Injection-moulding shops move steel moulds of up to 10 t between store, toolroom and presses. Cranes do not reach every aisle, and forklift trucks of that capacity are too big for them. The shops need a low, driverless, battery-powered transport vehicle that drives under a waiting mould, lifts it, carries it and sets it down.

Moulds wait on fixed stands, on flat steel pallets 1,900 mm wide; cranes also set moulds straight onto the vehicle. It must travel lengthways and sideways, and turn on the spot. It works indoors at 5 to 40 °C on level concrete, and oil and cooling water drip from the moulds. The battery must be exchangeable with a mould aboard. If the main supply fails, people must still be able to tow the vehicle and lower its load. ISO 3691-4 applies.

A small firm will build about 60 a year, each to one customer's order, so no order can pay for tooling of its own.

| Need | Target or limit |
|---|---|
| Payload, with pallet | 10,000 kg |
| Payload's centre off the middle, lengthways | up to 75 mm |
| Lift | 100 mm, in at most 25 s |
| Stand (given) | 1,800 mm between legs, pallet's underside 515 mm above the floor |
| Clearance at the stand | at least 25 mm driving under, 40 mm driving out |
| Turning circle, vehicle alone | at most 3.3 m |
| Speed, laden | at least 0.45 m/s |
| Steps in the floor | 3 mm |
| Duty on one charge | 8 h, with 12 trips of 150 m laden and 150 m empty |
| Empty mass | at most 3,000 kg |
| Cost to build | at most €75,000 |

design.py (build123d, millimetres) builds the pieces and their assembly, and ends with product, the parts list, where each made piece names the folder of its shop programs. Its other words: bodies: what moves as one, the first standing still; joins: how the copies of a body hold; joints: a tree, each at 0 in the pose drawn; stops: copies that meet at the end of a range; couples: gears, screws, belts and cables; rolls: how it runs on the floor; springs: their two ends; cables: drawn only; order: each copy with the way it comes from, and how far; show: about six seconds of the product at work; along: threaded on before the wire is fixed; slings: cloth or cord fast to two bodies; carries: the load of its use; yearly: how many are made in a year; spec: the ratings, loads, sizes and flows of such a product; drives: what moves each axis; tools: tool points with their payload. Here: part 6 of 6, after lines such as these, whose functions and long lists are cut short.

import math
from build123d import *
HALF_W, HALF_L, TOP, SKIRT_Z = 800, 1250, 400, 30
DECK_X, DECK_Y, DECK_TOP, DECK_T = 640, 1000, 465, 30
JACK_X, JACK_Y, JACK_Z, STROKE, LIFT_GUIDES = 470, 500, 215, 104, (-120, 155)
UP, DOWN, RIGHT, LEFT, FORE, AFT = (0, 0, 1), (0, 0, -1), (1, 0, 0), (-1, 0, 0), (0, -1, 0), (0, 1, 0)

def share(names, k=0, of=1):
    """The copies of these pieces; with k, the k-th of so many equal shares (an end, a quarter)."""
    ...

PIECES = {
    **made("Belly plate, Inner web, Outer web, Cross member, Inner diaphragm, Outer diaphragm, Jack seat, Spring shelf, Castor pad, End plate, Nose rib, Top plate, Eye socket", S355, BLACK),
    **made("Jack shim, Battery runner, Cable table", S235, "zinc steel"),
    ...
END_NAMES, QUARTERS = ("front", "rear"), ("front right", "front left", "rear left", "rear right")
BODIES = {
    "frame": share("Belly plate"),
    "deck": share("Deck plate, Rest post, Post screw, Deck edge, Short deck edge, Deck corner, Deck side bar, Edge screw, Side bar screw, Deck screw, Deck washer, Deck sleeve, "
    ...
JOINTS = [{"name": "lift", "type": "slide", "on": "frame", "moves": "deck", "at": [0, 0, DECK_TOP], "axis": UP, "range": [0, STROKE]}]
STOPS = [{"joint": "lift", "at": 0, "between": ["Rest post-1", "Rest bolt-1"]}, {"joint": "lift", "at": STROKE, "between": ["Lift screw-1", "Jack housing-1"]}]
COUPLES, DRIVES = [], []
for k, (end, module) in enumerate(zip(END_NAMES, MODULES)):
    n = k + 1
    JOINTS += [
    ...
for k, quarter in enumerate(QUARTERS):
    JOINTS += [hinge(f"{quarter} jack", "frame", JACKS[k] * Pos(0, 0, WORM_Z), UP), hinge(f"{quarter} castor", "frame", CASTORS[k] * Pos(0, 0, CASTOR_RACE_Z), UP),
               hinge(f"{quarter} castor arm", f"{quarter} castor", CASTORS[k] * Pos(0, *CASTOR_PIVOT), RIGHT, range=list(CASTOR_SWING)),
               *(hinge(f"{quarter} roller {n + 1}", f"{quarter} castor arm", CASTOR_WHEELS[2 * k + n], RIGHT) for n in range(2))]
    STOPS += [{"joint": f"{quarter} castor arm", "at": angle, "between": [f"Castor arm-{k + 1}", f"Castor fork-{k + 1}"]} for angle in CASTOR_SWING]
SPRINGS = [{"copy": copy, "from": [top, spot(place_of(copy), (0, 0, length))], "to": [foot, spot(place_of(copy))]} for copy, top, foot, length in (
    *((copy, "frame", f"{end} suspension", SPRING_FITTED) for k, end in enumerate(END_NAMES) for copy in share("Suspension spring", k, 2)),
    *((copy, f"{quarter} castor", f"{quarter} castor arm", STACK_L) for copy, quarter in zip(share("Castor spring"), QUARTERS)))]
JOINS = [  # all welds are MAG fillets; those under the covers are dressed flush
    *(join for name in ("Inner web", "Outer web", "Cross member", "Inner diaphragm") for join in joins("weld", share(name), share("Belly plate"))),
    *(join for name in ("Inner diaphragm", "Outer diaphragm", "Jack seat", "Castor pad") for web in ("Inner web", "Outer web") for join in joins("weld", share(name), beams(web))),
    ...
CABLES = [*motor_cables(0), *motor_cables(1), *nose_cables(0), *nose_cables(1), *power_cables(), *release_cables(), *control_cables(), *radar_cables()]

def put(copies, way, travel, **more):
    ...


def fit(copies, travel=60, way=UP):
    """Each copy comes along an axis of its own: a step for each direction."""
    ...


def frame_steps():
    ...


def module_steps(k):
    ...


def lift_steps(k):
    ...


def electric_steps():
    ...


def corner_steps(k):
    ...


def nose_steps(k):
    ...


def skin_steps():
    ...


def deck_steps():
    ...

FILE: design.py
ORDER = (frame_steps() + module_steps(0) + module_steps(1) + [step for k in range(4) for step in put(share("Castor plate, Castor fork, Castor arm, Castor spring, Castor wheel, Castor tyre", k, 4), DOWN, 260)]
         + fit(share("Castor screw")) + electric_steps() + lift_steps(0) + lift_steps(1) + corner_steps(0) + corner_steps(1) + nose_steps(0) + nose_steps(1) + skin_steps() + deck_steps())

STEERED = [f"{end} steering" for end in END_NAMES]
PAYLOAD = 10000

product = {
    "name": "Low-deck autonomous carrier for 10 t moulds",
    "yearly": 60,
    "pieces": PIECES,
    "bodies": BODIES,
    "joins": JOINS,
    "joints": JOINTS,
    "stops": STOPS,
    "couples": COUPLES,
    "drives": DRIVES,
    "tools": [{"on": "Deck plate-1", "at": [0, 0, DECK_TOP], "payload_kg": PAYLOAD}],
    "springs": SPRINGS,
    "slings": [[copy, "frame", "deck"] for copy in share("Bellows")],  # they stretch with the stroke and carry nothing
    "rolls": {"along": FORE, "wheels": [*([f"{end} wheel", f"Drive tyre-{k + 1}"] for k, end in enumerate(END_NAMES)),
                                        *([f"{QUARTERS[k // 2]} roller {k % 2 + 1}", f"Castor tyre-{k + 1}"] for k in range(8))]},
    "cables": CABLES,
    "order": ORDER,
    "show": [{"light": True, "seconds": 0.3}, {"move": {"lift": STROKE}, "seconds": 1.5}, {"move": {"roll": 900}, "seconds": 1.8},
             {"move": {joint: 90 for joint in STEERED}, "seconds": 1}, {"move": {joint: 0 for joint in STEERED}, "seconds": 0.8}, {"move": {"lift": 0}, "seconds": 1.2}],
    "carries": [{"on": ["Deck plate-1"], "newtons": round(9.81 * PAYLOAD)}],
    "spec": {"size": [2 * HALF_L, 2 * HALF_W, None], "grams": 2500000, "volts": 48, "run_hours": 8,  # the body without its buttons; the empty mass is an estimate
             "work": [{"drive": "lift", "by": "motor", "out": "lift", "travel": STROKE, "rated": sum(drive["rated"] for drive in DRIVES if drive["joint"] == "lift")}]},
}
